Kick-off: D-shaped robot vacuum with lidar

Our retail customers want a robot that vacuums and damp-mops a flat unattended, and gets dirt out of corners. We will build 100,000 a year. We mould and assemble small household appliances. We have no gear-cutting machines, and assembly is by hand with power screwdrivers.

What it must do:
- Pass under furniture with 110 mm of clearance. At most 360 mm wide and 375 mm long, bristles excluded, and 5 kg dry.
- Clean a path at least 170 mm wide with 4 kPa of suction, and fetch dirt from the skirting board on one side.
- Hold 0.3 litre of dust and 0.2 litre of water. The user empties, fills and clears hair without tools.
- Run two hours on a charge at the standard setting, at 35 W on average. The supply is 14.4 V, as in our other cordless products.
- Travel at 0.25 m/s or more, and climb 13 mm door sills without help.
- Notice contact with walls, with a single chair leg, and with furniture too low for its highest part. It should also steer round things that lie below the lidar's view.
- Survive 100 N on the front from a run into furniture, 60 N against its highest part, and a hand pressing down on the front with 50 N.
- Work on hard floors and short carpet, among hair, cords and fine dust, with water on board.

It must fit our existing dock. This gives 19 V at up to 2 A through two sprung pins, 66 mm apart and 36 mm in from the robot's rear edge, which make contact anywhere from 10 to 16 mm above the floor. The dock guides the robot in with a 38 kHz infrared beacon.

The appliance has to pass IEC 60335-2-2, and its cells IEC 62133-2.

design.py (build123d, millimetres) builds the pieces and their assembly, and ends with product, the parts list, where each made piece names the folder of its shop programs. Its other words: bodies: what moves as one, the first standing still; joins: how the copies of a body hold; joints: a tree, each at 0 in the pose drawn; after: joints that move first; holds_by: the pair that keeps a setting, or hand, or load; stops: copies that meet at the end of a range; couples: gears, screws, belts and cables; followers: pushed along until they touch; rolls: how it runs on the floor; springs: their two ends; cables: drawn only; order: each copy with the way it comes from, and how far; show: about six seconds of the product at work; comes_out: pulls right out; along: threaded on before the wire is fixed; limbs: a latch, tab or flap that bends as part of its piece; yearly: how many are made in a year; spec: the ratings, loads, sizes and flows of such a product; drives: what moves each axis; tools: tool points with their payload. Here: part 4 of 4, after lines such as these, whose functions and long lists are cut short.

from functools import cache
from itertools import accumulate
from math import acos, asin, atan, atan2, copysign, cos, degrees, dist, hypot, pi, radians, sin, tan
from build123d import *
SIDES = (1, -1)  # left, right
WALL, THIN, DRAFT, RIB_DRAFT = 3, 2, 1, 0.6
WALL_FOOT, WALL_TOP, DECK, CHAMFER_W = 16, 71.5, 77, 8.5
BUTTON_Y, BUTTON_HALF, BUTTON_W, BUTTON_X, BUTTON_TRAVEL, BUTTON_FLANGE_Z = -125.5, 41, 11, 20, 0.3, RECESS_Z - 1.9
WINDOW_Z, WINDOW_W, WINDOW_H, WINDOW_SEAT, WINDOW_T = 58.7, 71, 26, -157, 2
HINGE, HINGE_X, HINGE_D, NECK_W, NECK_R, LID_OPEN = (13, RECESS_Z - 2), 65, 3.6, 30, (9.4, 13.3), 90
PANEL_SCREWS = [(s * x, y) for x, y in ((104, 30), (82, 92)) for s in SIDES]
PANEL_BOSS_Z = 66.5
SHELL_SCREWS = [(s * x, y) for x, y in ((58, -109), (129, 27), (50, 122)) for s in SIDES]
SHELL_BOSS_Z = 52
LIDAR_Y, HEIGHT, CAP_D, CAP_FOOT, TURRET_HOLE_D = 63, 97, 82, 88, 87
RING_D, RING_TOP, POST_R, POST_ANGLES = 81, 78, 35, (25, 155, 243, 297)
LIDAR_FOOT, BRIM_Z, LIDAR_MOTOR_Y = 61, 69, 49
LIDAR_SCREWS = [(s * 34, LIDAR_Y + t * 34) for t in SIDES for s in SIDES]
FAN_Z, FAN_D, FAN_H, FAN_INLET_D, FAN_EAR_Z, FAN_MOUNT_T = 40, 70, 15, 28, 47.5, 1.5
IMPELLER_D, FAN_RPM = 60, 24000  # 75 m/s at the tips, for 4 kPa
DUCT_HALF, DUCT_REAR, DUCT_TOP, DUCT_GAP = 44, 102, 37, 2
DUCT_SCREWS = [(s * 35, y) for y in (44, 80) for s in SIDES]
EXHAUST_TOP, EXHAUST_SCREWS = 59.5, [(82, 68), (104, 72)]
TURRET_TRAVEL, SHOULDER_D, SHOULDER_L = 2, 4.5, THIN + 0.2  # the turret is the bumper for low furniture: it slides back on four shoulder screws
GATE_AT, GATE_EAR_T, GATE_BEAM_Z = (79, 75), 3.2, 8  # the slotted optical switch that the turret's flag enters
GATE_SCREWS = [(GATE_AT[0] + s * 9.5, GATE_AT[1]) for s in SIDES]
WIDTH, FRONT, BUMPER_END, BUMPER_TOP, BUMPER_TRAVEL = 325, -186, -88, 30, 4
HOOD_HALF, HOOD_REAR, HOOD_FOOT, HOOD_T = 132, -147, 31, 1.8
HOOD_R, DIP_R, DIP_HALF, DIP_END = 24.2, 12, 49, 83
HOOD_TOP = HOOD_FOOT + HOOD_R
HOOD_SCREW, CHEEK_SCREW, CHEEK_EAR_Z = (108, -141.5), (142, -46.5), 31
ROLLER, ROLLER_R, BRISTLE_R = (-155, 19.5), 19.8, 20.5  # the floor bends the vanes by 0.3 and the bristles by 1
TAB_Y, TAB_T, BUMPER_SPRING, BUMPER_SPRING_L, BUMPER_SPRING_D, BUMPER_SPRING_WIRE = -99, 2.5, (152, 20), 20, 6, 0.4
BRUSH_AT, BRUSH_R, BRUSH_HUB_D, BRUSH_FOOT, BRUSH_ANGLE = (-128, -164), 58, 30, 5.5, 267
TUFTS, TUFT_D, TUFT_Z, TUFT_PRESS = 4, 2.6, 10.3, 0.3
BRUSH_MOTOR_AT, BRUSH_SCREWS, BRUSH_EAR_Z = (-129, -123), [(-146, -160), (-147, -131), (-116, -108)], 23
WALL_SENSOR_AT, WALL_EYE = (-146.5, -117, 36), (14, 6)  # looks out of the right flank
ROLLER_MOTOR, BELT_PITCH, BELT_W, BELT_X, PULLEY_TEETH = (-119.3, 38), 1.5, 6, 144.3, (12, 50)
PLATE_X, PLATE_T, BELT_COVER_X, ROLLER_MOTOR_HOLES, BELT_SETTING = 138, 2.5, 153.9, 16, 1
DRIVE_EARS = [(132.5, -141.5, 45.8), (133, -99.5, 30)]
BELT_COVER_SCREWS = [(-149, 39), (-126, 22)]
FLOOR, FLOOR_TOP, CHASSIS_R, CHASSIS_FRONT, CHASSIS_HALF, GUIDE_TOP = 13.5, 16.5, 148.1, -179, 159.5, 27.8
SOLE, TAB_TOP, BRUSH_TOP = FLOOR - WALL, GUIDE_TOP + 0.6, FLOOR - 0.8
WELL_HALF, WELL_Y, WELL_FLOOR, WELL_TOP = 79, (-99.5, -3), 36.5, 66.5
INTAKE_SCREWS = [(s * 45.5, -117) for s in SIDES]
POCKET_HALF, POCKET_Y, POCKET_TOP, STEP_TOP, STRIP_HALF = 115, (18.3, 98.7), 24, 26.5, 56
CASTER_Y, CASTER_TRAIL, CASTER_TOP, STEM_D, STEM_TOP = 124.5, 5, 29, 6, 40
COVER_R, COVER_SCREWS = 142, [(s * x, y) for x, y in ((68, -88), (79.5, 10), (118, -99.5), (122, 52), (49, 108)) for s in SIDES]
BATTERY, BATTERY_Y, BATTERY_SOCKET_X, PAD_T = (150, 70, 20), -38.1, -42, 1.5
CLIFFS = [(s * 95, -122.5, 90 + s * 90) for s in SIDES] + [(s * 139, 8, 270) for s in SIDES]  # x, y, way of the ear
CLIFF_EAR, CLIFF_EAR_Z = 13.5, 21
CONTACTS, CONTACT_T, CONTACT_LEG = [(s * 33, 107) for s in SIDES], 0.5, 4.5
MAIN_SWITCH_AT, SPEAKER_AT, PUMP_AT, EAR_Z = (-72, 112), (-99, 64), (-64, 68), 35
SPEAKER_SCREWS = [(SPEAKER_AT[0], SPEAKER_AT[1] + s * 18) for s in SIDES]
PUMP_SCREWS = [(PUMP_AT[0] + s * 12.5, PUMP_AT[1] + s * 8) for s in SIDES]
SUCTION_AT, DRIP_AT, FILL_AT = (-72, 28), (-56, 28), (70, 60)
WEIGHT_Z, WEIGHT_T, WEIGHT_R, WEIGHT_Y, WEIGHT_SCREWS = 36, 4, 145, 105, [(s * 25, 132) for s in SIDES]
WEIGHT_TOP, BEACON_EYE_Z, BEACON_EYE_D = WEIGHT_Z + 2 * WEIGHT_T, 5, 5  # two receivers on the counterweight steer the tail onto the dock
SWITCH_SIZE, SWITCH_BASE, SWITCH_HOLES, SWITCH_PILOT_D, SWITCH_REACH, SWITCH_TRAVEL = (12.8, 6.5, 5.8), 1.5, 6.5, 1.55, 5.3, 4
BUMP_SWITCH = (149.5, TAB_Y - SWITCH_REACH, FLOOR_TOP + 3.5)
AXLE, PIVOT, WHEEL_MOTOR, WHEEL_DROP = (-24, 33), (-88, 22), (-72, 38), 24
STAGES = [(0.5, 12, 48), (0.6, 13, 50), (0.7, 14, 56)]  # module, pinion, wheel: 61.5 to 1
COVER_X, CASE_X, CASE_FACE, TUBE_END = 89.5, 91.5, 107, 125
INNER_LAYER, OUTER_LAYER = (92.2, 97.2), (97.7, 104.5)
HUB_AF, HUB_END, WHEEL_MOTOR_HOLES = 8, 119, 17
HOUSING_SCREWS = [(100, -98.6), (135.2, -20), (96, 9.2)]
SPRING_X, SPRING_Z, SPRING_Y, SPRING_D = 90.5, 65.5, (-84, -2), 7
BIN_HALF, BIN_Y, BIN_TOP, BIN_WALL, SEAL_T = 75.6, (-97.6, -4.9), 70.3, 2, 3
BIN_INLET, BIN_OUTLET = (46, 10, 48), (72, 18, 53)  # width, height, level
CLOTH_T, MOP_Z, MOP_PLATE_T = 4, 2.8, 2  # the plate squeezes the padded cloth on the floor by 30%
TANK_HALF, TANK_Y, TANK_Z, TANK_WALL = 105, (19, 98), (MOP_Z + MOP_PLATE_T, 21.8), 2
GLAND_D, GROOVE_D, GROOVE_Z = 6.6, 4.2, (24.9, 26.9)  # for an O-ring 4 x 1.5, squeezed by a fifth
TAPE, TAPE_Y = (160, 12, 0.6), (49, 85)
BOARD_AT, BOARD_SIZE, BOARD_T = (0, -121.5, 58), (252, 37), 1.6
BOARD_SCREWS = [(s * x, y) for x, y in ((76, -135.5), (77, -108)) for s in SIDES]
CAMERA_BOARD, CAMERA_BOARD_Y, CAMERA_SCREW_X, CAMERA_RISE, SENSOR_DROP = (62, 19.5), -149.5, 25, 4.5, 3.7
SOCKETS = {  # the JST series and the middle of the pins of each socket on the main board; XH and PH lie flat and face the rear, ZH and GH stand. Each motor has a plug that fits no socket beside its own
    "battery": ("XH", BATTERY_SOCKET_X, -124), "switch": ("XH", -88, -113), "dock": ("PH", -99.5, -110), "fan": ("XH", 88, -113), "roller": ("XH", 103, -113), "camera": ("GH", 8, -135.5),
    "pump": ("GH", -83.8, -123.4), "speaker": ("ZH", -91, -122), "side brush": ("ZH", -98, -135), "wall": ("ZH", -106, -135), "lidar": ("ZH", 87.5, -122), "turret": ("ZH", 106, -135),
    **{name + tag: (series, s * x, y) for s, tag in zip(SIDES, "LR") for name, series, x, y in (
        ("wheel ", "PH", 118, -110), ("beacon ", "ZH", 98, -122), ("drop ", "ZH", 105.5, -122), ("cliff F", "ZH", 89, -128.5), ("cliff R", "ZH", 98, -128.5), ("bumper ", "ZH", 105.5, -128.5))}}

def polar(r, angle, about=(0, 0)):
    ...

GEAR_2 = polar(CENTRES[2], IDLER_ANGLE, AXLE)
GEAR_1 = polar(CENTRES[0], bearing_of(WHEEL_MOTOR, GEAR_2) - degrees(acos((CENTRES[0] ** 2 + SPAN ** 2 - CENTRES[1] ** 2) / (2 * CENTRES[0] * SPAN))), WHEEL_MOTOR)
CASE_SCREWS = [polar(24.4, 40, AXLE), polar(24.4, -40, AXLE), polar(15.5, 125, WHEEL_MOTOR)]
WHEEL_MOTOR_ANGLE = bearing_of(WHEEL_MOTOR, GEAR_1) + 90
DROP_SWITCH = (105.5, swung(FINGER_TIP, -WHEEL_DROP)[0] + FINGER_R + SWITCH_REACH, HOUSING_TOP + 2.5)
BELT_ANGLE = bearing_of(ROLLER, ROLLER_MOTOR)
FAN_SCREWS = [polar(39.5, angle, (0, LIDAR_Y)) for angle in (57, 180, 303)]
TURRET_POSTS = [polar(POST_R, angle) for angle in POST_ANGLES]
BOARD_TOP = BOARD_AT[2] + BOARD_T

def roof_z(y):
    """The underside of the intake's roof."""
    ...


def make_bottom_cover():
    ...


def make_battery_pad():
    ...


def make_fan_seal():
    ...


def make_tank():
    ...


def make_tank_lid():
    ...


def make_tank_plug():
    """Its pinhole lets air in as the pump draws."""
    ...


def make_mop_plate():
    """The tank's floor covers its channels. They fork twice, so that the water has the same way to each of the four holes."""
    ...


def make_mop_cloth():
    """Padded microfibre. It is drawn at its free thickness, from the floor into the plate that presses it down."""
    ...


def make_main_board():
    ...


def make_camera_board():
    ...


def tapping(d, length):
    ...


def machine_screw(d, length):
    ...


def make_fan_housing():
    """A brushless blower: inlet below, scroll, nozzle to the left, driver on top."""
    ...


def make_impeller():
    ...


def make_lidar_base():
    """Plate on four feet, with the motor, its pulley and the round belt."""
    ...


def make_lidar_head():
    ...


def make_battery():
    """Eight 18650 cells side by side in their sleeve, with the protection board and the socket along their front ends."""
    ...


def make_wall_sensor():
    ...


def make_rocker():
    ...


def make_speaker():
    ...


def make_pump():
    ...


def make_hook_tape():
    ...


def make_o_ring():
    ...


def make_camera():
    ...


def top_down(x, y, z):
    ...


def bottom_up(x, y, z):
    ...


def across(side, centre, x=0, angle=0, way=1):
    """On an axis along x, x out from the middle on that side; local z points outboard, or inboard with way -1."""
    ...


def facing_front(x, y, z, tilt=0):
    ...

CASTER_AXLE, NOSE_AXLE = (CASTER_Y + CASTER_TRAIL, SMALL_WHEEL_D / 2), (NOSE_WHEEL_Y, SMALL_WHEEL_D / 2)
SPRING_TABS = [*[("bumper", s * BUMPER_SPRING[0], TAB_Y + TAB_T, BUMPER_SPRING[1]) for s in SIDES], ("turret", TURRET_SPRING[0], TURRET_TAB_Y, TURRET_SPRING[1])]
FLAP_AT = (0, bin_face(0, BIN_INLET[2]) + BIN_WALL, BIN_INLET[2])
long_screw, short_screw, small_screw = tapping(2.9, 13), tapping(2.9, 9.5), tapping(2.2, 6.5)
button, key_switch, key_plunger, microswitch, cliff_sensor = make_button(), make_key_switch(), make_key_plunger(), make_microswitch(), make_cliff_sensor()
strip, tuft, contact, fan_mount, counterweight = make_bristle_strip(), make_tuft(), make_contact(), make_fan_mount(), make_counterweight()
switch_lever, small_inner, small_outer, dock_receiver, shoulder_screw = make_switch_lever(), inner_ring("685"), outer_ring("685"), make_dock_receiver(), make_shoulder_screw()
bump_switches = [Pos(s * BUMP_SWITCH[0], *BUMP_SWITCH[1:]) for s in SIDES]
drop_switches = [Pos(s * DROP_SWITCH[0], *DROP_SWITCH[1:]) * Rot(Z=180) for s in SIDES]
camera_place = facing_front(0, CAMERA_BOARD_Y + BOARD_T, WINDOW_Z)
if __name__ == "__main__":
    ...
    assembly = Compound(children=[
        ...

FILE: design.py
        Pos(0, LIDAR_Y, DUCT_TOP) * make_fan_seal(),  # Fan seal-1
        *[Pos(*place, FAN_EAR_Z - FAN_MOUNT_T) * fan_mount for place in FAN_SCREWS],  # Fan mount
        Pos(0, LIDAR_Y) * make_fan_housing(),  # Fan-1
        Pos(0, LIDAR_Y) * make_impeller(),  # Impeller-1
        Pos(0, LIDAR_Y) * make_lidar_base(),  # Lidar base-1
        Pos(0, LIDAR_Y) * Rot(Z=-60) * make_lidar_head(),  # Lidar head-1
        Pos(0, BATTERY_Y, FLOOR) * make_battery(),  # Battery-1
        Pos(0, BATTERY_Y, FLOOR + BATTERY[2]) * make_battery_pad(),  # Battery pad-1
        Location() * make_bottom_cover(),  # Bottom cover-1
        Location() * make_tank(),  # Tank-1
        Location() * make_tank_lid(),  # Tank lid-1
        Pos(*FILL_AT, TANK_Z[1]) * make_tank_plug(),  # Tank plug-1
        Pos(*SUCTION_AT, sum(GROOVE_Z) / 2) * make_o_ring(),  # Spigot O-ring-1
        Location() * make_mop_plate(),  # Mop plate-1
        *[Pos(0, y, MOP_Z) * make_hook_tape() for y in TAPE_Y],  # Hook tape
        Location() * make_mop_cloth(),  # Mop cloth-1
        Pos(*PUMP_AT, EAR_Z) * make_pump(),  # Pump-1
        Pos(*SPEAKER_AT, EAR_Z) * make_speaker(),  # Speaker-1
        *[Pos(Z=WEIGHT_Z + k * WEIGHT_T) * counterweight for k in range(2)],  # Counterweight
        *[Pos(*place, FLOOR - CONTACT_T) * contact for place in CONTACTS],  # Charging contact
        bottom_up(*MAIN_SWITCH_AT, FLOOR) * make_rocker(),  # Main switch-1
        *[Pos(x, y) * Rot(Z=way) * cliff_sensor for x, y, way in CLIFFS],  # Cliff sensor
        Pos(*WALL_SENSOR_AT) * make_wall_sensor(),  # Wall sensor-1
        *[Pos(*place, WEIGHT_TOP) * dock_receiver for place in WEIGHT_SCREWS],  # Dock receiver
        Pos(*BOARD_AT) * make_main_board(),  # Main board-1
        *[Pos(s * BUTTON_X, BUTTON_Y, BOARD_TOP) * key_switch for s in SIDES],  # Key switch
        *[Pos(s * BUTTON_X, BUTTON_Y, BOARD_TOP) * key_plunger for s in SIDES],  # Key plunger
        camera_place * make_camera_board(),  # Camera board-1
        camera_place * Pos(0, CAMERA_RISE, BOARD_T) * make_camera(),  # Camera-1
        *[bottom_up(*place, SHELL_BOSS_Z - THIN) * long_screw for place in SHELL_SCREWS],  # Shell screw
        *[bottom_up(*place, PANEL_BOSS_Z - THIN) * short_screw for place in PANEL_SCREWS],  # Panel screw
        *[top_down(s * HOOD_SCREW[0], HOOD_SCREW[1], HOOD_TOP) * long_screw for s in SIDES],  # Hood screw
        *[top_down(s * CHEEK_SCREW[0], CHEEK_SCREW[1], CHEEK_EAR_Z + 2) * short_screw for s in SIDES],  # Cheek screw
        *[bottom_up(x, LIDAR_Y + y, RING_TOP - THIN) * tapping(2.2, 9.5) for x, y in TURRET_POSTS],  # Turret screw
        *[top_down(*place, BRIM_Z + SHOULDER_L) * shoulder_screw for place in LIDAR_SCREWS],  # Lidar screw
        *[top_down(*place, FAN_EAR_Z + 2) * short_screw for place in FAN_SCREWS],  # Fan screw
        *[top_down(*place, DUCT_TOP) * short_screw for place in DUCT_SCREWS],  # Duct screw
        *[top_down(*place, EXHAUST_TOP) * short_screw for place in EXHAUST_SCREWS],  # Exhaust screw
        *[top_down(*place, EXHAUST_TOP + GATE_EAR_T) * short_screw for place in GATE_SCREWS],  # Turret switch screw
        *[top_down(x, y, roof_z(y) + 3.3) * short_screw for x, y in INTAKE_SCREWS],  # Intake screw
        *[top_down(*place, BOARD_TOP) * short_screw for place in BOARD_SCREWS],  # Board screw
        *[facing_front(s * CAMERA_SCREW_X, CAMERA_BOARD_Y + BOARD_T, WINDOW_Z, 180) * small_screw for s in SIDES],  # Camera screw
        *[bottom_up(*place, SOLE) * short_screw for place in COVER_SCREWS],  # Cover screw
        *[bottom_up(s * x, y, FLOOR) * short_screw for s in SIDES for x, y in HOUSING_SCREWS],  # Housing screw
        *[across(s, place, COVER_X, way=-1) * tapping(2.2, 9.5) for s in SIDES for place in CASE_SCREWS],  # Case screw
        *[across(s, polar(t * WHEEL_MOTOR_HOLES / 2, WHEEL_MOTOR_ANGLE, WHEEL_MOTOR), CASE_FACE - THIN, way=-1) * machine_screw(3, 5) for s in SIDES for t in SIDES],  # Wheel motor screw
        *[across(s, AXLE, HUB_END + 2.2) * long_screw for s in SIDES],  # Axle screw
        *[place * Pos(t * SWITCH_HOLES / 2, 0, SWITCH_SIZE[2]) * tapping(2, 12) for place in bump_switches for t in SIDES],  # Switch screw
        *[place * Pos(t * SWITCH_HOLES / 2, 0, SWITCH_SIZE[2]) * tapping(2, 12) for place in drop_switches for t in SIDES],  # Drop screw
        *[across(1, polar(t * ROLLER_MOTOR_HOLES / 2, BELT_ANGLE + 90, ROLLER_MOTOR), PLATE_X + PLATE_T) * machine_screw(2.5, 5) for t in SIDES],  # Roller motor screw
        *[across(1, place, BELT_COVER_X) * tapping(2.2, 9.5) for place in BELT_COVER_SCREWS],  # Belt cover screw
        *[top_down(x, y, z + 2.4) * short_screw for x, y, z in DRIVE_EARS],  # Drive screw
        *[top_down(*place, BRUSH_EAR_Z + 2) * short_screw for place in BRUSH_SCREWS],  # Gearmotor screw
        top_down(0, CASTER_Y, STEM_TOP + 0.7) * short_screw,  # Caster screw-1
        *[top_down(*place, WEIGHT_TOP + 1.5) * tapping(2.9, 19) for place in WEIGHT_SCREWS],  # Weight screw
        *[top_down(*place, EAR_Z + 1.5) * short_screw for place in PUMP_SCREWS + SPEAKER_SCREWS],  # Ear screw
        *[top_down(*polar(CLIFF_EAR, way, (x, y)), CLIFF_EAR_Z + 1.5) * small_screw for x, y, way in CLIFFS],  # Cliff screw
        top_down(*WALL_SENSOR_AT) * Pos(Z=1.5) * small_screw,  # Wall sensor screw-1
        *[bottom_up(*place, FLOOR - CONTACT_T) * tapping(2.9, 6.5) for place in CONTACTS],  # Contact screw
    ])


# The product

UP, DOWN, AHEAD, BEHIND, LEFT, RIGHT = [0, 0, 1], [0, 0, -1], [0, -1, 0], [0, 1, 0], [1, 0, 0], [-1, 0, 0]
BLACK, GREY, WHITE, SILVER, RED = "#1f1f21 plastic", "#3a3a3c plastic", "#e8e6df plastic", "#d5d7da paint", "#c0181e plastic"
HANDS = [("left", "Left", 1, 1), ("right", "Right", 2, -1)]  # word, name, copy, side


def made(name, material, finish, **more):
    return {name: {"folder": name.lower().replace(" ", "_"), "material": material, "finish": finish, **more}}


def bought(names, what, **more):
    return {name: {"bought": what, **more} for name in names.split(", ")}


def copies(name, first, last=None):
    return [f"{name}-{k}" for k in (range(first, last + 1) if last else range(1, first + 1))]


def share(name, count, k):
    """The copies on side k of a piece that each side has count of."""
    return copies(name, count * (k - 1) + 1, count * k)


def rings(bearing, k=1):
    return [f"{bearing} bearing inner ring-{k}", f"{bearing} bearing outer ring-{k}"]


def put(what, way=None, travel=None, **more):
    return {"put": [what] if isinstance(what, str) else what, **({"from": way, "travel": travel} if way else {}), **more}


def group(name, *steps):
    return {"group": name, "steps": list(steps)}


def hinge(name, on, at, axis, **more):
    return {"name": name, "type": "hinge", "on": on, "moves": name, "at": list(at), "axis": axis, **more}


def face_threads(d, pitch, spacing):
    return [{"male": False, "d": d, "pitch": pitch, "from": [s * spacing / 2, 0, 0], "to": [s * spacing / 2, 0, -3.5]} for s in SIDES]


def wheel_arm_steps(word, name, k, s):
    out, inward = [s, 0, 0], [-s, 0, 0]
    return [group(f"{word} cover", put(f"{name} gear cover-1"), put(rings("Cover", k), out, 12)),
            group(f"{word} tyred wheel", put(f"Wheel-{k}"), put(f"Tyre-{k}", inward, 22)),
            group(f"{word} wheel arm", put(f"{name} gear case-1"), put(rings("Wheel", k), inward, 25), put(share("Gear pin", 2, k), inward, 22),
                  put([f"Wheel motor-{k}", f"Wheel motor shaft-{k}"], out, 30), put(share("Wheel motor screw", 2, k), inward, 22), put(f"Motor pinion-{k}", inward, 18),
                  put(f"Output gear-{k}", inward, 35), put(f"First gear-{k}", inward, 20), put(f"Second gear-{k}", inward, 20), put(f"@{word} cover", inward, 12),
                  put(share("Case screw", 3, k), inward, 15), put(f"@{word} tyred wheel", out, 40), put(f"Axle screw-{k}", out, 25), put(f"Pivot pin-{k}", inward, 50)),
            put(f"@{word} wheel arm", UP, 75), put(f"{name} wheel housing-1", UP, 60), put(share("Housing screw", 3, k), DOWN, 20), put(f"Wheel spring-{k}", UP, 15),
            put([f"Drop switch-{k}", f"Switch lever-{k + 2}"], UP, 15), put(share("Drop screw", 2, k), UP, 20)]


def core(d, *points, finish="clear"):
    """A wire or hose that runs through points on the frame, or on the body that a point names."""
    return {"d": d, "finish": finish, "through": [[p[3] if len(p) > 3 else "frame", [round(v, 1) for v in p[:3]]] for p in points]}


PLUGS = {"XH": (-2.5, 12, 3.4), "PH": (-2, 8.3, 2.6), "ZH": (1.5, 0, 5.6), "GH": (1.25, 0, 7.3)}  # pitch along x; how far behind the pins and above the board the wires leave the mated plug
PINS = {  # which pins of each kind of socket take the supply (+), the return (-) and the signal lines (s)
    "battery": "--s++", "switch": "++--", "dock": "+-", "side brush": "--++", "pump": "+-", "speaker": "+-", "roller": ".s.+-", "fan": "+-s.", "lidar": "+-s..", "camera": "+-.s..",
    "wheel": "+-.s.", "bumper": "+-", "drop": "+-", **dict.fromkeys(("cliff", "beacon", "turret", "wall"), "+s-")}
SIGNAL_D, CHANNEL_X, OUTER_CHANNEL_X = 1, 83.1, 97.5  # the leads to the rear lie on both sides of the wheel spring


def plug(socket, role):
    """For each core of that role, its last straight stretch into the plug."""
    (series, x, y), pins = SOCKETS[socket], PINS[socket.rstrip(" FLR")]
    pitch, behind, above = PLUGS[series]
    ends = [Vector(x + pitch * (k - (len(pins) - 1) / 2), y + behind, BOARD_TOP + above) for k, pin in enumerate(pins) if pin == role]
    return [(tuple(end + ((0, 1, 0) if behind else (0, 0, 1))), tuple(end)) for end in ends]


def lead(socket, d, *points, finish):
    """A supply core and its black return, each d thick, side by side; a core that has two pins is spliced at the plug.
    The signal lines lie on them in one grey sleeve, which is drawn to one of their pins"""
    ways = [Vector(b[:3]) - Vector(a[:3]) for a, b in zip(points[:1] + points[:-1], points[1:] + points[-1:])]
    beside = list(accumulate((way.cross(Vector(0.02, 0.2, 1)).normalized() * d * 0.55 for way in ways), lambda last, step: step if step.dot(last) > 0 else -step))
    above = [side.cross(way).normalized() * (d + SIGNAL_D) * 0.45 for side, way in zip(beside, ways)]
    hand = copysign(1, beside[-1].X * (plug(socket, "+")[0][0][0] - plug(socket, "-")[0][0][0]))
    cores = []
    for role, size, colour, steps in (("+", d, finish, [side * hand for side in beside]), ("-", d, "black plastic", [-side * hand for side in beside]), ("s", SIGNAL_D, "grey plastic", above)):
        run = [(*(Vector(p[:3]) + step), *p[3:]) for p, step in zip(points, steps)]
        cores += [core(size, *(run[-1:] if k else run), *end, finish=colour) for k, end in enumerate(plug(socket, role))]
    return cores


def along(x, z):
    return [(x, y, z) for y in (2, -10, -45, -80, -90)]


def side_leads(word, name, k, s):
    """The wheel motor's lead lies in a loop on its housing, which gives the 12 that the arm draws as it drops."""
    tag, turn = name[0], lambda *points: [(s * p[0], *p[1:]) for p in points]
    return [*lead(f"wheel {tag}", 1.5, *turn((142, -78.2, 47.3, f"{word} arm"), (141.5, -81, 52.5, f"{word} arm"), (140, -81, 60), (137, -76, 66), (131, -68, 67.5), (123, -68, 66), (119, -76, 63.5), (118, -92, 62.3)), finish="red plastic"),
            *lead(f"drop {tag}", 1, *turn((105.5, -57, 65), (106.8, -53.5, 65), (111, -52.5, 65.5), (114, -57, 66.5), (114, -80, 68), (112, -104, 69), (107.5, -117, 69.3)), finish="white plastic"),
            *lead(f"bumper {tag}", 1, *turn((145, -109.5, 22.2), (144.5, -112, 23.5), (143.5, -110, 26.7), (143, -101, 34), (140, -99.5, 48), (135, -101, 57), (131, -109, 63), (121, -122, 68), (110, -127, 69.3)), finish="white plastic"),
            *lead(f"cliff F{tag}", 1.1, *turn((95, -118.5, 20), (97, -113, 20.3), (105, -107, 21.5), (109, -101, 28), (110, -99, 45), (111.5, -97.5, 60), (111, -99.5, 66.5), (106, -109, 67.4), (102, -118, 67.2), (100, -124.5, 68.5), (93, -126, 69.3)), finish="yellow plastic"),
            *lead(f"cliff R{tag}", 1.1, *turn((139, 12, 22.5), (139, 9, 34), (138, -12, 56), (136, -40, 62), (129, -54, 62), (118, -61, 62), (114.5, -80, 65), (113, -102, 67), (108, -114, 67.5), (101, -125, 69.3)), finish="yellow plastic")]


product = {
    "name": "D-shaped robot vacuum and mop with lidar",
    "yearly": 100000,
    "pieces": {
        **made("Chassis", "PC-ABS V0", BLACK), **made("Top shell", "PC-ABS", GREY), **made("Lid", "PC-ABS", GREY), **made("Rear panel", "PC-ABS", GREY),
        **made("Button", "ABS", SILVER), **made("Bezel", "ABS", SILVER), **made("Camera window", "PC", "#23262c clear plastic"),
        **made("Turret ring", "PC-ABS", BLACK), **made("Turret cap", "PC-ABS", GREY), **made("Hood", "PC", "#55555a clear plastic"),
        **made("Left end housing", "PC-ABS", BLACK), **made("Right end housing", "PC-ABS", BLACK), **made("Bumper", "PC-ABS", BLACK),
        **made("Bumper spring", "spring steel", "steel"), **made("Wheel spring", "spring steel", "steel"),
        **made("Left gear case", "PA6-GF30", GREY), **made("Right gear case", "PA6-GF30", GREY), **made("Left gear cover", "PA6-GF30", GREY), **made("Right gear cover", "PA6-GF30", GREY),
        **made("Left wheel housing", "PA6-GF30", BLACK), **made("Right wheel housing", "PA6-GF30", BLACK),
        **made("Motor pinion", "acetal (POM)", WHITE), **made("First gear", "PA6", WHITE), **made("Second gear", "acetal (POM)", WHITE), **made("Output gear", "PA6", WHITE),
        **made("Wheel", "PC-ABS", BLACK), **made("Tyre", "rubber NR", "black rubber"), **made("Caster fork", "acetal (POM)", BLACK), **made("Small wheel", "PA6", GREY),
        **made("Roller tube", "ABS", BLACK), **made("Roller vane", "TPE", RED), **made("Drive plug", "ABS", GREY), **made("Idle plug", "ABS", GREY), **made("Idle cap", "acetal (POM)", GREY),
        **made("Roller guard", "PC-ABS", BLACK), **made("Guard lip", "rubber NR", "black rubber"), **made("Drive plate", "PA6-GF30", BLACK), **made("Belt cover", "PA6-GF30", BLACK),
        **made("Motor pulley", "acetal (POM)", WHITE), **made("Roller pulley", "acetal (POM)", WHITE), **made("Brush hub", "PA6", BLACK),
        **made("Intake cover", "PC-ABS", BLACK), **made("Bin", "PC", "clear"), **made("Bin lid", "PC", "clear"), **made("Inlet seal", "foam", "black foam"), **made("Outlet seal", "foam", "black foam"),
        **made("Bin seal", "foam", "black foam"), **made("Filter seal", "foam", "black foam"), **made("Duct seal", "foam", "black foam"),
        **made("Bin flap", "rubber NR", "black rubber", flexible=True), **made("Fan duct", "PC-ABS", BLACK), **made("Exhaust duct", "PC-ABS", BLACK), **made("Fan seal", "foam", "black foam"),
        **made("Fan mount", "rubber NR", "black rubber"), **made("Battery pad", "foam V0", "black foam"), **made("Bottom cover", "PC-ABS V0", BLACK),
        **made("Tank", "ABS", GREY), **made("Tank lid", "ABS", GREY), **made("Tank plug", "silicone", "#3f7fc0 plastic"), **made("Mop plate", "PC-ABS", BLACK), **made("Mop cloth", "fabric", "#77797d fabric"),
        **made("Counterweight", "steel DC01", "zinc steel"), **made("Charging contact", "brass C260", "nickel"), **made("Main board", "FR4", "green"), **made("Camera board", "FR4", BLACK),
        **bought("Wheel motor", "DC motor RK-370 14.4 V 4 W with Hall encoder", finish="zinc steel", material="steel", grams=59, threads=face_threads(3, 0.5, WHEEL_MOTOR_HOLES)),
        **bought("Wheel motor shaft", "DC motor RK-370 14.4 V 4 W with Hall encoder", finish="steel", material="steel", grams=3),
        **bought("Roller motor", "DC motor RS-395 14.4 V 15 W, 8000 rpm unloaded, with Hall speed sensor", finish="zinc steel", material="steel", grams=116, threads=face_threads(2.5, 0.45, ROLLER_MOTOR_HOLES)),
        **bought("Roller motor shaft", "DC motor RS-395 14.4 V 15 W, 8000 rpm unloaded, with Hall speed sensor", finish="steel", material="steel", grams=4),
        **bought("Brush motor", "geared DC motor 14.4 V 2 W, 40:1, with necked square shaft", finish=GREY, material="PA6", grams=75),
        **bought("Brush shaft", "geared DC motor 14.4 V 2 W, 40:1, with necked square shaft", finish=WHITE, material="acetal", grams=5),
        **bought("Fan", "brushless motor with blower fan and driver, 14.4 V 40 W, 4 kPa", finish=WHITE, material="PBT-GF30", grams=160),
        **bought("Impeller", "brushless motor with blower fan and driver, 14.4 V 40 W, 4 kPa", finish=BLACK, material="PBT-GF30", grams=40),
        **bought("Lidar base", "360 degree triangulation lidar 5 V 2 W with its motor and belt", finish=BLACK, material="ABS", grams=115),
        **bought("Lidar head", "360 degree triangulation lidar 5 V 2 W with its motor and belt", finish="#0c0c0d plastic", material="ABS", grams=75),

        **bought("Battery", "lithium-ion battery pack 4S2P 14.4 V 5.2 Ah with protection, balancing, thermistor and socket", finish="#2c7fd0 plastic", material="PVC", grams=400),
        **bought("Pump", "peristaltic pump 5 V 1 W", finish=WHITE, material="ABS", grams=32), **bought("Speaker", "speaker 28 mm 8 ohm 1 W", finish=BLACK, material="steel", grams=10),
        **bought("Filter", "pleated washable filter in an ABS frame, 100 x 31 x 12", finish="white", material="ABS", grams=18),
        **bought("Belt", "toothed belt 129-1.5GT-6, 1.5 mm pitch", finish="black rubber", material="rubber", grams=2),
        **bought("Bristle strip", "nylon strip brush, wound to the helix and trimmed to 41 across", finish=RED, material="PA6", grams=6, flexible=True),
        **bought("Brush tuft", "nylon bristle tuft 2.6 x 55", finish="#111111 plastic", material="PA6", grams=0.3, flexible=True),
        **bought("Hook tape", "self-adhesive hook tape 12 x 160", finish="black fabric", material="fabric", grams=0.8),
        **bought("Cliff sensor", "infrared cliff sensor module 3.3 V", finish=BLACK, material="PC", grams=3),
        **bought("Wall sensor", "infrared distance sensor module 3.3 V, 5 to 100 mm", finish=BLACK, material="PC", grams=2),
        **bought("Dock receiver", "infrared receiver module 3.3 V, 38 kHz", finish=BLACK, material="PC", grams=1),
        **bought("Turret switch", "slotted optical sensor with logic output and leads, 3.3 V, slot 3.2, holes 19 apart", finish=BLACK, material="PC", grams=1.5),
        **bought("Bumper switch, Drop switch", "lever microswitch D2F-01FL 30 V 0.1 A, 0.25 N", finish=BLACK, material="PBT-GF30", grams=0.9),
        **bought("Switch lever", "lever microswitch D2F-01FL 30 V 0.1 A, 0.25 N", finish="steel", material="steel", grams=0.2),
        **bought("Key switch", "tact switch 6 x 6 x 7.3, 12 V 50 mA", finish=BLACK, material="PA6", grams=0.2), **bought("Key plunger", "tact switch 6 x 6 x 7.3, 12 V 50 mA", finish=BLACK, material="PA6", grams=0.1),
        **bought("Camera", "USB camera module 8.5 x 8.5 with image processor, 3.3 V 0.4 W", finish=BLACK, material="PC", grams=1),
        **bought("Main switch", "SWITCH rocker"), **bought("Lid magnet", "MAGNET 6x3"), **bought("Magnet keeper, Caster washer", "ISO7089 M3"), **bought("Spigot O-ring", "ORING 4x1.5"),
        **bought("Gear pin", "ISO2338 2x18"), **bought("Pivot pin", "ISO2338 4x45"),
        **bought("Small wheel pin", "dowel pin 3 x 18, knurled at one end", finish="steel", material="steel", grams=1),  # the knurls aren't drawn
        **bought("Idle pin", "dowel pin 3 x 12, knurled at one end", finish="steel", material="steel", grams=0.7),
        **bought("Wheel bearing inner ring, Wheel bearing outer ring, Pulley bearing inner ring, Pulley bearing outer ring", "BEARING 6800"),
        **bought("Cover bearing inner ring, Cover bearing outer ring", "BEARING 685"), **bought("Belt cover bearing inner ring, Belt cover bearing outer ring", "BEARING 684"),
        **bought("Idle bearing inner ring, Idle bearing outer ring", "BEARING 683"),
        **bought("Lidar screw", "shoulder tapping screw 2.9 x 19, shoulder 4.5 x 2.2", finish="zinc steel", material="steel", grams=1.7, threads=[{"male": True, "d": 2.9, "pitch": -1.3, "from": [0, 0, -SHOULDER_L], "to": [0, 0, -19]}]),
        **bought("Weight screw", "TAPPING 2.9x19"), **bought("Shell screw, Hood screw, Axle screw", "TAPPING 2.9x13"), **bought("Contact screw", "TAPPING 2.9x6.5"),
        **bought("Panel screw, Cheek screw, Fan screw, Duct screw, Exhaust screw, Intake screw, Board screw, Cover screw, Housing screw, Drive screw, Gearmotor screw, Caster screw, Ear screw, Turret switch screw", "TAPPING 2.9x9.5"),
        **bought("Turret screw, Case screw, Belt cover screw", "TAPPING 2.2x9.5"), **bought("Camera screw, Cliff screw, Wall sensor screw", "TAPPING 2.2x6.5"), **bought("Switch screw, Drop screw", "TAPPING 2x12"),
        **bought("Wheel motor screw", "ISO7045 M3x5 with locking patch"), **bought("Roller motor screw", "ISO7045 M2.5x5 with locking patch"),
    },
    "bodies": {
        "frame": ["Chassis-1"],
        **{body: parts for word, name, k, s in HANDS for body, parts in {
            f"{word} arm": [f"{name} gear case-1", f"{name} gear cover-1", f"Wheel motor-{k}", f"Wheel bearing outer ring-{k}", f"Cover bearing outer ring-{k}", *share("Gear pin", 2, k), *share("Case screw", 3, k), *share("Wheel motor screw", 2, k)],
            f"{word} wheel": [f"Output gear-{k}", f"Wheel-{k}", f"Tyre-{k}", f"Axle screw-{k}", f"Wheel bearing inner ring-{k}", f"Cover bearing inner ring-{k}"],
            f"{word} second gear": [f"Second gear-{k}"], f"{word} first gear": [f"First gear-{k}"], f"{word} rotor": [f"Wheel motor shaft-{k}", f"Motor pinion-{k}"],
            f"{word} button": [f"Button-{k}", f"Key plunger-{k}"], f"{word} bumper lever": [f"Switch lever-{k}"], f"{word} drop lever": [f"Switch lever-{k + 2}"]}.items()},
        "roller": ["Roller tube-1", "Roller vane-1", *copies("Bristle strip", 2), "Drive plug-1", "Idle plug-1", "Idle pin-1", "Idle bearing inner ring-1", "Roller pulley-1", "Pulley bearing inner ring-1", "Belt cover bearing inner ring-1"],
        "roller rotor": ["Roller motor shaft-1", "Motor pulley-1"],
        "side brush": ["Brush shaft-1", "Brush hub-1", *copies("Brush tuft", TUFTS)],
        "lidar": ["Lidar head-1"], "fan": ["Impeller-1"], "bumper": ["Bumper-1"], "turret": ["Turret ring-1", "Turret cap-1", *copies("Turret screw", 4)], "lid": ["Lid-1", "Lid magnet-1"],
        "caster": ["Caster fork-1", "Small wheel pin-1", "Caster washer-1", "Caster screw-1"], "caster wheel": ["Small wheel-1"], "nose wheel": ["Small wheel-2"],
        "bin": ["Bin-1", "Bin lid-1", "Bin seal-1", "Filter seal-1", "Inlet seal-1", "Outlet seal-1", "Bin flap-1", "Filter-1"],
    },
    "joins": [
        ["Camera window-1", "Top shell-1", "glue"], ["Bezel-1", "Top shell-1", "glue"], ["Lid magnet-1", "Lid-1", "glue"], ["Magnet keeper-1", "Top shell-1", "glue"], ["Camera-1", "Camera board-1", "solder"],
        *[join for word, name, k, s in HANDS for join in (
            [f"Wheel bearing outer ring-{k}", f"{name} gear case-1", "press"], [f"Cover bearing outer ring-{k}", f"{name} gear cover-1", "press"],
            [f"Wheel bearing inner ring-{k}", f"Output gear-{k}", "press"], [f"Cover bearing inner ring-{k}", f"Output gear-{k}", "press"],
            *[[pin, f"{name} gear case-1", "press"] for pin in share("Gear pin", 2, k)], [f"Motor pinion-{k}", f"Wheel motor shaft-{k}", "press"],
            [f"Key switch-{k}", "Main board-1", "solder"], [f"Button-{k}", f"Key plunger-{k}", "press"], [f"Bristle strip-{k}", "Roller tube-1", "glue"])],
        ["Roller vane-1", "Roller tube-1", "overmould"], ["Drive plug-1", "Roller tube-1", "glue"], ["Idle plug-1", "Roller tube-1", "glue"], ["Idle pin-1", "Idle plug-1", "press"],
        ["Idle bearing inner ring-1", "Idle pin-1", "press"], ["Idle bearing outer ring-1", "Idle cap-1", "press"], ["Motor pulley-1", "Roller motor shaft-1", "press"],
        ["Pulley bearing outer ring-1", "Drive plate-1", "press"], ["Pulley bearing inner ring-1", "Roller pulley-1", "press"],
        ["Belt cover bearing outer ring-1", "Belt cover-1", "press"], ["Belt cover bearing inner ring-1", "Roller pulley-1", "press"],
        ["Roller guard-1", "Chassis-1", "snap"], ["Guard lip-1", "Roller guard-1", "glue"], *[[tuft, "Brush hub-1", "glue"] for tuft in copies("Brush tuft", TUFTS)], ["Brush hub-1", "Brush shaft-1", "snap"],
        ["Small wheel pin-1", "Caster fork-1", "press"], ["Main switch-1", "Chassis-1", "snap"],
        ["Bin lid-1", "Bin-1", "snap"], ["Bin seal-1", "Bin lid-1", "glue"], ["Filter seal-1", "Filter-1", "glue"], ["Inlet seal-1", "Bin-1", "glue"], ["Outlet seal-1", "Bin-1", "glue"], ["Bin flap-1", "Bin-1", "glue"],
        ["Fan seal-1", "Fan duct-1", "glue"], *[[seal, "Chassis-1", "glue"] for seal in copies("Duct seal", 2)], ["Battery pad-1", "Battery-1", "glue"],
        ["Tank lid-1", "Tank-1", "weld"], ["Tank plug-1", "Tank lid-1", "press"], ["Tank-1", "Chassis-1", "snap"], ["Mop plate-1", "Tank-1", "snap"],
        ["Tyre-1", "Wheel-1", "snap"], ["Tyre-2", "Wheel-2", "snap"], ["Spigot O-ring-1", "Tank lid-1", "snap"],
        *[join for tape in copies("Hook tape", 2) for join in ([tape, "Mop plate-1", "glue"], ["Mop cloth-1", tape, "sew"])],
    ],
    "joints": [
        *[joint for word, name, k, s in HANDS for joint in (
            hinge(f"{word} arm", "frame", (s * CASE_FACE, *PIVOT), RIGHT, range=[0, WHEEL_DROP], lifted=True),
            hinge(f"{word} wheel", f"{word} arm", (s * CASE_FACE, *AXLE), LEFT), hinge(f"{word} second gear", f"{word} arm", (s * OUTER_LAYER[0], *GEAR_2), LEFT),
            hinge(f"{word} first gear", f"{word} arm", (s * OUTER_LAYER[0], *GEAR_1), LEFT), hinge(f"{word} rotor", f"{word} arm", (s * CASE_FACE, *WHEEL_MOTOR), LEFT),
            {"name": f"{word} button", "type": "slide", "on": "frame", "moves": f"{word} button", "at": [s * BUTTON_X, BUTTON_Y, DECK], "axis": DOWN, "range": [0, BUTTON_TRAVEL], "holds_by": [f"Key switch-{k}", f"Key plunger-{k}"]},
            *[{"name": f"{word} {what} lever", "type": "slide", "on": "frame", "moves": f"{word} {what} lever", "at": [s * x, y, z + SWITCH_SIZE[2] / 2], "axis": BEHIND, "range": [0, SWITCH_TRAVEL]}
              for what, (x, y, z) in (("bumper", BUMP_SWITCH), ("drop", DROP_SWITCH))])],
        hinge("roller", "frame", (PLATE_X, *ROLLER), LEFT), hinge("roller rotor", "frame", (PLATE_X, *ROLLER_MOTOR), LEFT), hinge("side brush", "frame", (*BRUSH_AT, FLOOR_TOP), UP),
        hinge("lidar", "frame", (0, LIDAR_Y, BRIM_Z), UP), hinge("fan", "frame", (0, LIDAR_Y, FAN_Z + FAN_H), DOWN),
        hinge("caster", "frame", (0, CASTER_Y, CASTER_TOP), UP), hinge("caster wheel", "caster", (0, *CASTER_AXLE), LEFT), hinge("nose wheel", "frame", (0, *NOSE_AXLE), LEFT),
        hinge("lid", "frame", (0, *HINGE), RIGHT, range=[0, LID_OPEN], holds_by="hand"),  # its magnet keeps it shut, and open it leans past centre on its stop
        {"name": "bumper", "type": "slide", "on": "frame", "moves": "bumper", "at": [0, FRONT, BUMPER_SPRING[1]], "axis": BEHIND, "range": [0, BUMPER_TRAVEL]},
        {"name": "turret", "type": "slide", "on": "frame", "moves": "turret", "at": [0, LIDAR_Y, BRIM_Z], "axis": BEHIND, "range": [0, TURRET_TRAVEL]},
        {"name": "bin", "type": "slide", "on": "frame", "moves": "bin", "at": [0, sum(BIN_Y) / 2, WELL_FLOOR], "axis": UP, "range": [0, 45], "comes_out": True, "holds_by": ["Inlet seal-1", "Chassis-1"], "after": {"lid": LID_OPEN}},
    ],
    "stops": [
        *[stop for word, name, k, s in HANDS for stop in (
            {"joint": f"{word} arm", "at": 0, "between": [f"{name} gear cover-1", f"{name} wheel housing-1"]}, {"joint": f"{word} arm", "at": WHEEL_DROP, "between": [f"{name} gear cover-1", "Chassis-1"]},
            {"joint": f"{word} button", "at": BUTTON_TRAVEL, "between": [f"Key plunger-{k}", f"Key switch-{k}"]})],
        {"joint": "bumper", "at": 0, "between": ["Bumper-1", "Chassis-1"]}, {"joint": "bumper", "at": BUMPER_TRAVEL, "between": ["Bumper-1", "Chassis-1"]},
        *[{"joint": "turret", "at": end, "between": ["Turret ring-1", "Lidar screw-1"]} for end in (0, TURRET_TRAVEL)],
        {"joint": "bin", "at": 0, "between": ["Bin-1", "Chassis-1"]}, {"joint": "lid", "at": 0, "between": ["Lid-1", "Top shell-1"]}, {"joint": "lid", "at": LID_OPEN, "between": ["Lid-1", "Chassis-1"]},
    ],
    "couples": [
        *[{"follows": f"{word} {follower}", "drive": f"{word} {driver}", "ratio": -STAGES[stage][2] / STAGES[stage][1], "between": [f"{small}-{k}", f"{large}-{k}"]}
          for word, name, k, s in HANDS for follower, driver, stage, small, large in (
              ("second gear", "wheel", 2, "Second gear", "Output gear"), ("first gear", "second gear", 1, "First gear", "Second gear"), ("rotor", "first gear", 0, "Motor pinion", "First gear"))],
        {"follows": "roller rotor", "drive": "roller", "between": ["Motor pulley-1", "Roller pulley-1"], "belt": "Belt-1"},
    ],
    "followers": [follower for word, name, k, s in HANDS for follower in (
        {"joint": f"{word} bumper lever", "between": [f"Switch lever-{k}", "Bumper-1"], "toward": 1}, {"joint": f"{word} drop lever", "between": [f"Switch lever-{k + 2}", f"{name} gear case-1"], "toward": -1})],
    "limbs": [{"name": "flap", "of": "Bin flap-1", "box": [[-30, -10, -1], [30, BIN_INLET[1] / 2 + 2, 2]], "at": [0, FLAP_AT[1] + 0.25, BIN_INLET[2] + BIN_INLET[1] / 2 + 2], "axis": LEFT, "range": [0, 70]}],
    "drives": [
        *[{"joint": f"{word} wheel", "by": [f"Wheel motor-{k}", f"Wheel motor shaft-{k}"], "rated": 0.2, "peak": 0.7, "speed": 480} for word, name, k, s in HANDS],
        {"joint": "roller", "by": ["Roller motor-1", "Roller motor shaft-1"], "rated": 0.06, "peak": 0.2, "speed": 7800},
        {"joint": "side brush", "by": ["Brush motor-1", "Brush shaft-1"], "rated": 0.03, "peak": 0.1, "speed": 1080},
        {"joint": "lidar", "by": ["Lidar base-1", "Lidar head-1"], "rated": 0.005, "peak": 0.01, "speed": 1800},
        {"joint": "fan", "by": ["Fan-1", "Impeller-1"], "rated": 0.012, "peak": 0.025, "speed": FAN_RPM * 6},
    ],
    "tools": [{"on": "Bin-1", "at": [0, sum(BIN_Y) / 2, BIN_INLET[2]], "payload_kg": 0.15}, {"on": "Tank-1", "at": [0, sum(TANK_Y) / 2, sum(TANK_Z) / 2], "payload_kg": 0.22}],
    "rolls": {"along": AHEAD, "wheels": [["left wheel", "Tyre-1"], ["right wheel", "Tyre-2"], ["caster wheel", "Small wheel-1"], ["nose wheel", "Small wheel-2"]]},
    "springs": [
        *[{"copy": f"Wheel spring-{k}", "from": ["frame", [s * SPRING_X, SPRING_Y[1], SPRING_Z]], "to": [f"{word} arm", [s * SPRING_X, SPRING_Y[0] + 2.2, SPRING_Z]]} for word, name, k, s in HANDS],
        *[{"copy": f"Bumper spring-{k}", "from": ["frame", [x, y + BUMPER_SPRING_L, z]], "to": [body, [x, y, z]]} for k, (body, x, y, z) in enumerate(SPRING_TABS, 1)],
    ],
    # Rails. VBAT, 14.4 V and 5.5 A: the pack, through the main switch and the board's fuse. DOCK, 19 V and 2 A: the two contacts, to a BQ24650 that charges
    # with 1.6 A to 16.8 V by itself, from a flat pack too. 3.3 V, 2 A: a step-down converter fed from pack or dock, for the motion controller; behind a soft-start load switch,
    # for the Linux module with Wi-Fi, the camera and all sensors. 5 V, 2 A: a step-down converter, for lidar, pump and amplifier. Standby cuts both of these.
    # Wheel motors, 1.3 A peak: a DRV8870 bridge with a shunt each, by the "wheel" leads, which also bring the encoders back. Roller, 3 A peak, and side brush, 0.6 A:
    # a low-side MOSFET with a shunt each, which tells of a jam. Pump and lidar motor: a low-side MOSFET each. Fan, 2.8 A: its own driver, with a speed and a tacho line.
    # Cliff and wall sensors, dock receivers, bumper, turret and drop switches, the dock's voltage, the lid's Hall switch and both buttons go to the controller's inputs,
    # by the leads of their names; lidar and camera go to the Linux module. The main switch cuts every drive.
    "cables": [
        *[cable for hand in HANDS for cable in side_leads(*hand)],
        *lead("battery", 1.7, *[(BATTERY_SOCKET_X, y, z) for y, z in ((BATTERY_Y - BATTERY[1] / 2 - 6.5, 18.5), (-96, 18.5), (-103, 21), (-106, 28), (-105.3, 45), (-105, 57), (-106.8, 61.3))], finish="red plastic"),
        *lead("switch", 1.5, (*MAIN_SWITCH_AT, 31), (-76, 104, 34), (-80, 92, 44), (-82, 45, 53), (-83, 14, 61.3), *along(-CHANNEL_X, 61.8), (-86, -95.5, 62.7), finish="red plastic"),
        core(1.3, (-33, 123.3, 18.5), (-36, 120, 27), (-42, 110, 31), (-49, 102, 35), (-56, 97, 47), (-82, 54, 58), (-96.5, 22, 60.5), *along(0.7 - OUTER_CHANNEL_X, 61), *plug("dock", "+")[0], finish="red plastic"),
        core(1.3, (33, 123.3, 18.5), (32, 118, 27), (22, 107, 33.5), (0, 104, 33.7), (-30, 106, 33.5), (-46, 104, 36), (-57, 98.5, 47), (-83.5, 55, 58), (-98, 22, 60.5), *along(-0.7 - OUTER_CHANNEL_X, 61),
             *plug("dock", "-")[0], finish="black plastic"),
        *lead("pump", 1, (PUMP_AT[0], PUMP_AT[1] + 22, 37), (-68, 94, 41), (-74, 86, 46), (-76, 50, 57), (-82, 20, 64.6), *along(-CHANNEL_X, 64.8), (-83.5, -100, 67.2), (-83.8, -117, 69.8), finish="blue plastic"),
        *lead("speaker", 1.1, (SPEAKER_AT[0] + 7, SPEAKER_AT[1] - 7, 32), (-88, 52, 34), (-87, 44, 43), (-87, 30, 57), (-86, 12, 65), *along(-CHANNEL_X, 67.6), (-87.5, -101, 68), (-90.5, -117, 68.8), finish="blue plastic"),
        *lead("beacon R", 1.1, (-29, 139, 49), (-34, 135, 50), (-39, 115, 54), (-64, 84, 60), (-88, 46, 63.5), (-96, 20, 64), *along(-OUTER_CHANNEL_X, 64), (-97.5, -100, 66.5), (-98, -117, 68.8), finish="yellow plastic"),
        *lead("beacon L", 1.1, (29, 139, 49), (36, 134, 49), (48, 113, 50), (72, 103, 54), (95, 97, 59), (99, 84, 62.5), (97, 62, 62.5), (95, 35, 62), *along(OUTER_CHANNEL_X, 62.5), (97, -98, 67), (97.5, -117, 69), finish="yellow plastic"),
        *lead("turret", 1.1, (GATE_AT[0] + 6.2, GATE_AT[1], 67.5), (91, 73, 67.3), (95, 60, 66), (94, 35, 65), *along(OUTER_CHANNEL_X, 65.5), (99.5, -99, 68.6), (101, -113, 69), (102.5, -121, 71.5), (105, -131, 70.5), finish="white plastic"),
        *lead("fan", 1.5, (21, 55, 57), (42, 50, 57), (62, 47, 57), (76, 41, 58.5), (83, 22, 61), *along(CHANNEL_X, 61.5), (86, -95.5, 62.7), finish="blue plastic"),
        *lead("lidar", 1.1, (37, 58, 64), (52, 53, 65), (66, 49, 65), (78, 42, 65), (83, 22, 64.8), *along(CHANNEL_X, 64.8), (84, -100, 67.5), (87, -117, 68.8), finish="white plastic"),
        *lead("roller", 1.5, (86.4, -107, 44.2), (86.8, -103.5, 46.2), (90, -99.5, 49), (97, -97.8, 53), (101, -97, 58), (102, -97.8, 61.7), finish="red plastic"),
        *lead("side brush", 1.1, (BRUSH_MOTOR_AT[0] - 5, BRUSH_MOTOR_AT[1], 51), (-133, -125, 58), (-128, -129, 66), (-113, -131, 69.5), (-102, -132.5, 69.5), finish="red plastic"),
        *lead("wall", 1.1, (-150, -122, 42), (-145, -127, 45), (-139, -132, 56), (-128, -137, 66), (-110, -138, 69.3), finish="yellow plastic"),
        # the camera's lead lies in a loop, 160 long, so that it is plugged in with the top shell held clear of the chassis
        *lead("camera", 1, (-7, CAMERA_BOARD_Y + 4, WINDOW_Z + 2), (-20, -143.5, 61.5), (-62, -143, 61.5), (-68, -142, 65.5), (-62, -140.5, 69.5), (-10, -139.5, 70.5), (4, -138, 70.7), finish="white plastic"),
        *[core(3.6, (x, y, STEP_TOP + 5), (x, y, STEP_TOP + 11), (x, y + 1.5, 42), ((x + port) / 2, y + 9, 42.5), (port, PUMP_AT[1] - 23, EAR_Z + 5)) for (x, y), port in ((SUCTION_AT, PUMP_AT[0] - 4.5), (DRIP_AT, PUMP_AT[0] + 4.5))],
    ],
    "order": [
        put("Chassis-1"), put(copies("Cliff sensor", 4), UP, 60), put(copies("Cliff screw", 4), UP, 60), *[put([f"Bumper switch-{k}", f"Switch lever-{k}"], UP, 30) for k in (1, 2)],
        put(copies("Switch screw", 4), UP, 30),
        put("Main switch-1", DOWN, 25), put(copies("Charging contact", 2), DOWN, 12), put(copies("Contact screw", 2), DOWN, 12),
        group("caster", put("Caster fork-1"), put("Small wheel-1", DOWN, 25), put("Small wheel pin-1", LEFT, 30)), put("@caster", DOWN, 35), put("Caster washer-1", UP, 15), put("Caster screw-1", UP, 20),
        put("Counterweight-1", UP, 25), put("Counterweight-2", UP, 25), put(copies("Dock receiver", 2), UP, 15), put(copies("Weight screw", 2), UP, 30),
        put(["Pump-1", "Speaker-1"], UP, 30), put(copies("Ear screw", 4), UP, 30),
        *[step for hand in HANDS for step in wheel_arm_steps(*hand)],
        put(["Brush motor-1", "Brush shaft-1"], UP, 55), put(copies("Gearmotor screw", 3), UP, 45), put("Wall sensor-1", UP, 30), put("Wall sensor screw-1", UP, 30),
        group("belt cover", put("Belt cover-1"), put(rings("Belt cover"), RIGHT, 18)), group("belted pulley", put("Roller pulley-1"), put("Belt-1", RIGHT, 15)),
        group("roller drive", put("Drive plate-1"), put(rings("Pulley"), LEFT, 15), put(["Roller motor-1", "Roller motor shaft-1"], RIGHT, 25), put(copies("Roller motor screw", 2), LEFT, 18),
              put("Motor pulley-1", LEFT, 12), put("@belted pulley", LEFT, 18), put("@belt cover", LEFT, 18), put(copies("Belt cover screw", 2), LEFT, 18)),
        put("@roller drive", UP, 65), put(copies("Drive screw", 2), UP, 40), put("Intake cover-1", UP, 30), put(copies("Intake screw", 2), UP, 25),
        put(copies("Duct seal", 2), BEHIND, 5), put("Fan duct-1", UP, 45), put(copies("Duct screw", 4), UP, 40), put("Fan seal-1", UP, 35), put(copies("Fan mount", 3), UP, 25), put(["Fan-1", "Impeller-1"], UP, 35), put(copies("Fan screw", 3), UP, 30),
        put("Exhaust duct-1", UP, 40), put(copies("Exhaust screw", 2), UP, 20), put("Turret switch-1", UP, 15), put(copies("Turret switch screw", 2), UP, 20), put(["Lidar base-1", "Lidar head-1"], UP, 30),
        group("turret", put("Turret ring-1"), put("Turret cap-1", UP, 10), put(copies("Turret screw", 4), DOWN, 20)), put("@turret", UP, 30), put(copies("Lidar screw", 4), UP, 45),
        put("Bumper-1", UP, 60), put(copies("Bumper spring", 3), UP, 50), put("Left end housing-1", LEFT, 65), put("Right end housing-1", RIGHT, 65), put(copies("Cheek screw", 2), UP, 45),
        put("Hood-1", UP, 35), put(copies("Hood screw", 2), UP, 25),
        group("main board", put("Main board-1"), put(["Key switch-1", "Key plunger-1"], UP, 10), put(["Key switch-2", "Key plunger-2"], UP, 10), put(copies("Button", 2), UP, 12)),
        put("@main board", UP, 20), put(copies("Board screw", 4), UP, 25),
        group("filter", put("Filter-1"), put("Filter seal-1", BEHIND, 8)), group("bin lid", put("Bin lid-1"), put("Bin seal-1", DOWN, 18)),
        group("bin", put("Bin-1"), put("Inlet seal-1", AHEAD, 8), put("Outlet seal-1", BEHIND, 8), put("Bin flap-1", path=[[0, 5, 0], [0, 0, 35]]), put("@filter", UP, 38), put("@bin lid", UP, 18)), put("@bin", UP, 45),
        group("camera", put("Camera board-1"), put("Camera-1", AHEAD, 10), put("Camera window-1", AHEAD, 12), put(copies("Camera screw", 2), BEHIND, 12)),
        group("lid", put("Lid-1"), put("Lid magnet-1", DOWN, 8)),
        group("top", put("Top shell-1"), put("@camera", AHEAD, 22), put("Bezel-1", AHEAD, 8), put("Magnet keeper-1", UP, 10), put("@lid", UP, 22), put("Rear panel-1", UP, 15), put(copies("Panel screw", 4), DOWN, 62)),
        put("@top", UP, 90), put(copies("Shell screw", 6), DOWN, 60),
        group("pack", put("Battery-1"), put("Battery pad-1", UP, 5)), put("@pack", DOWN, 40),
        group("nose wheel", put("Small wheel-2"), put("Small wheel pin-2", LEFT, 20)), group("bottom cover", put("Bottom cover-1"), put("@nose wheel", UP, 18)),
        put("@bottom cover", DOWN, 30), put(copies("Cover screw", 10), DOWN, 25),
        group("idle cap", put("Idle cap-1"), put(rings("Idle"), LEFT, 8)),
        group("roller", put("Roller tube-1"), put("Roller vane-1", in_place="poured"),
              put("Bristle strip-1", in_place="wound"), put("Bristle strip-2", in_place="wound"), put("Drive plug-1", LEFT, 12), put("Idle plug-1", RIGHT, 12),
              put("Idle pin-1", RIGHT, 14), put("@idle cap", RIGHT, 10)),
        put("@roller", path=[[-6, 0, 0], [0, 0, -45]]),
        group("guard", put("Roller guard-1"), put("Guard lip-1", DOWN, 12)), put("@guard", DOWN, 32),
        group("side brush", put("Brush hub-1"), put(copies("Brush tuft", TUFTS), UP, 15)), put("@side brush", DOWN, 16),
        group("mop", put("Mop plate-1"), put(copies("Hook tape", 2), DOWN, 5), put("Mop cloth-1", DOWN, 5)),
        group("tank", put("Tank-1"), put("Tank lid-1", UP, 25), put("Tank plug-1", UP, 10), put("Spigot O-ring-1", UP, 8), put("@mop", DOWN, 20)), put("@tank", DOWN, 32),
    ],
    "show": [
        {"move": {"left button": BUTTON_TRAVEL}, "seconds": 0.3}, {"move": {"left button": 0, "lidar": 360, "fan": 1440}, "light": True, "seconds": 0.7},
        {"move": {"roll": 350, "roller": 2160, "side brush": 1080, "lidar": 1800, "fan": 7200}, "seconds": 2.5, "steady": True},
        {"move": {"bumper": BUMPER_TRAVEL, "turret": TURRET_TRAVEL, "roller": 2340, "side brush": 1170, "lidar": 1920, "fan": 7680}, "seconds": 0.3},
        {"move": {"roll": 150, "bumper": 0, "turret": 0, "caster": 180, "roller": 3240, "side brush": 1620, "lidar": 2520, "fan": 10080}, "seconds": 1.4},
        {"move": {"lid": LID_OPEN}, "seconds": 1}, {"move": {"lid": 0}, "seconds": 0.8},
    ],
    # With every drive at its rating it draws 72 W, and runs for an hour.
    "spec": {"size": [325, 335, 97], "grams": 4200, "volts": 14.4, "watts": 35, "run_hours": 2,
             "flows": [{"of": "air", "bar": 0.04, "in": [0, HOOD_REAR + 20, ROLLER[1] + 14], "out": [122, 58, FAN_Z + FAN_H / 2], "open": {"flap": 70}, "bore": 8}],
             # A run into furniture at full speed, and a hand on the hood
             "loads": [{"joint": "bumper", "newtons": 100}, {"on": "Turret cap-1", "newtons": 60, "way": BEHIND, "at": [0, LIDAR_Y - CAP_D / 2, CAP_FOOT + 4]},
                       {"on": "Hood-1", "newtons": 50, "way": DOWN, "at": [DIP_END + 10, HOOD_REAR - 10, HOOD_TOP]}]},
}
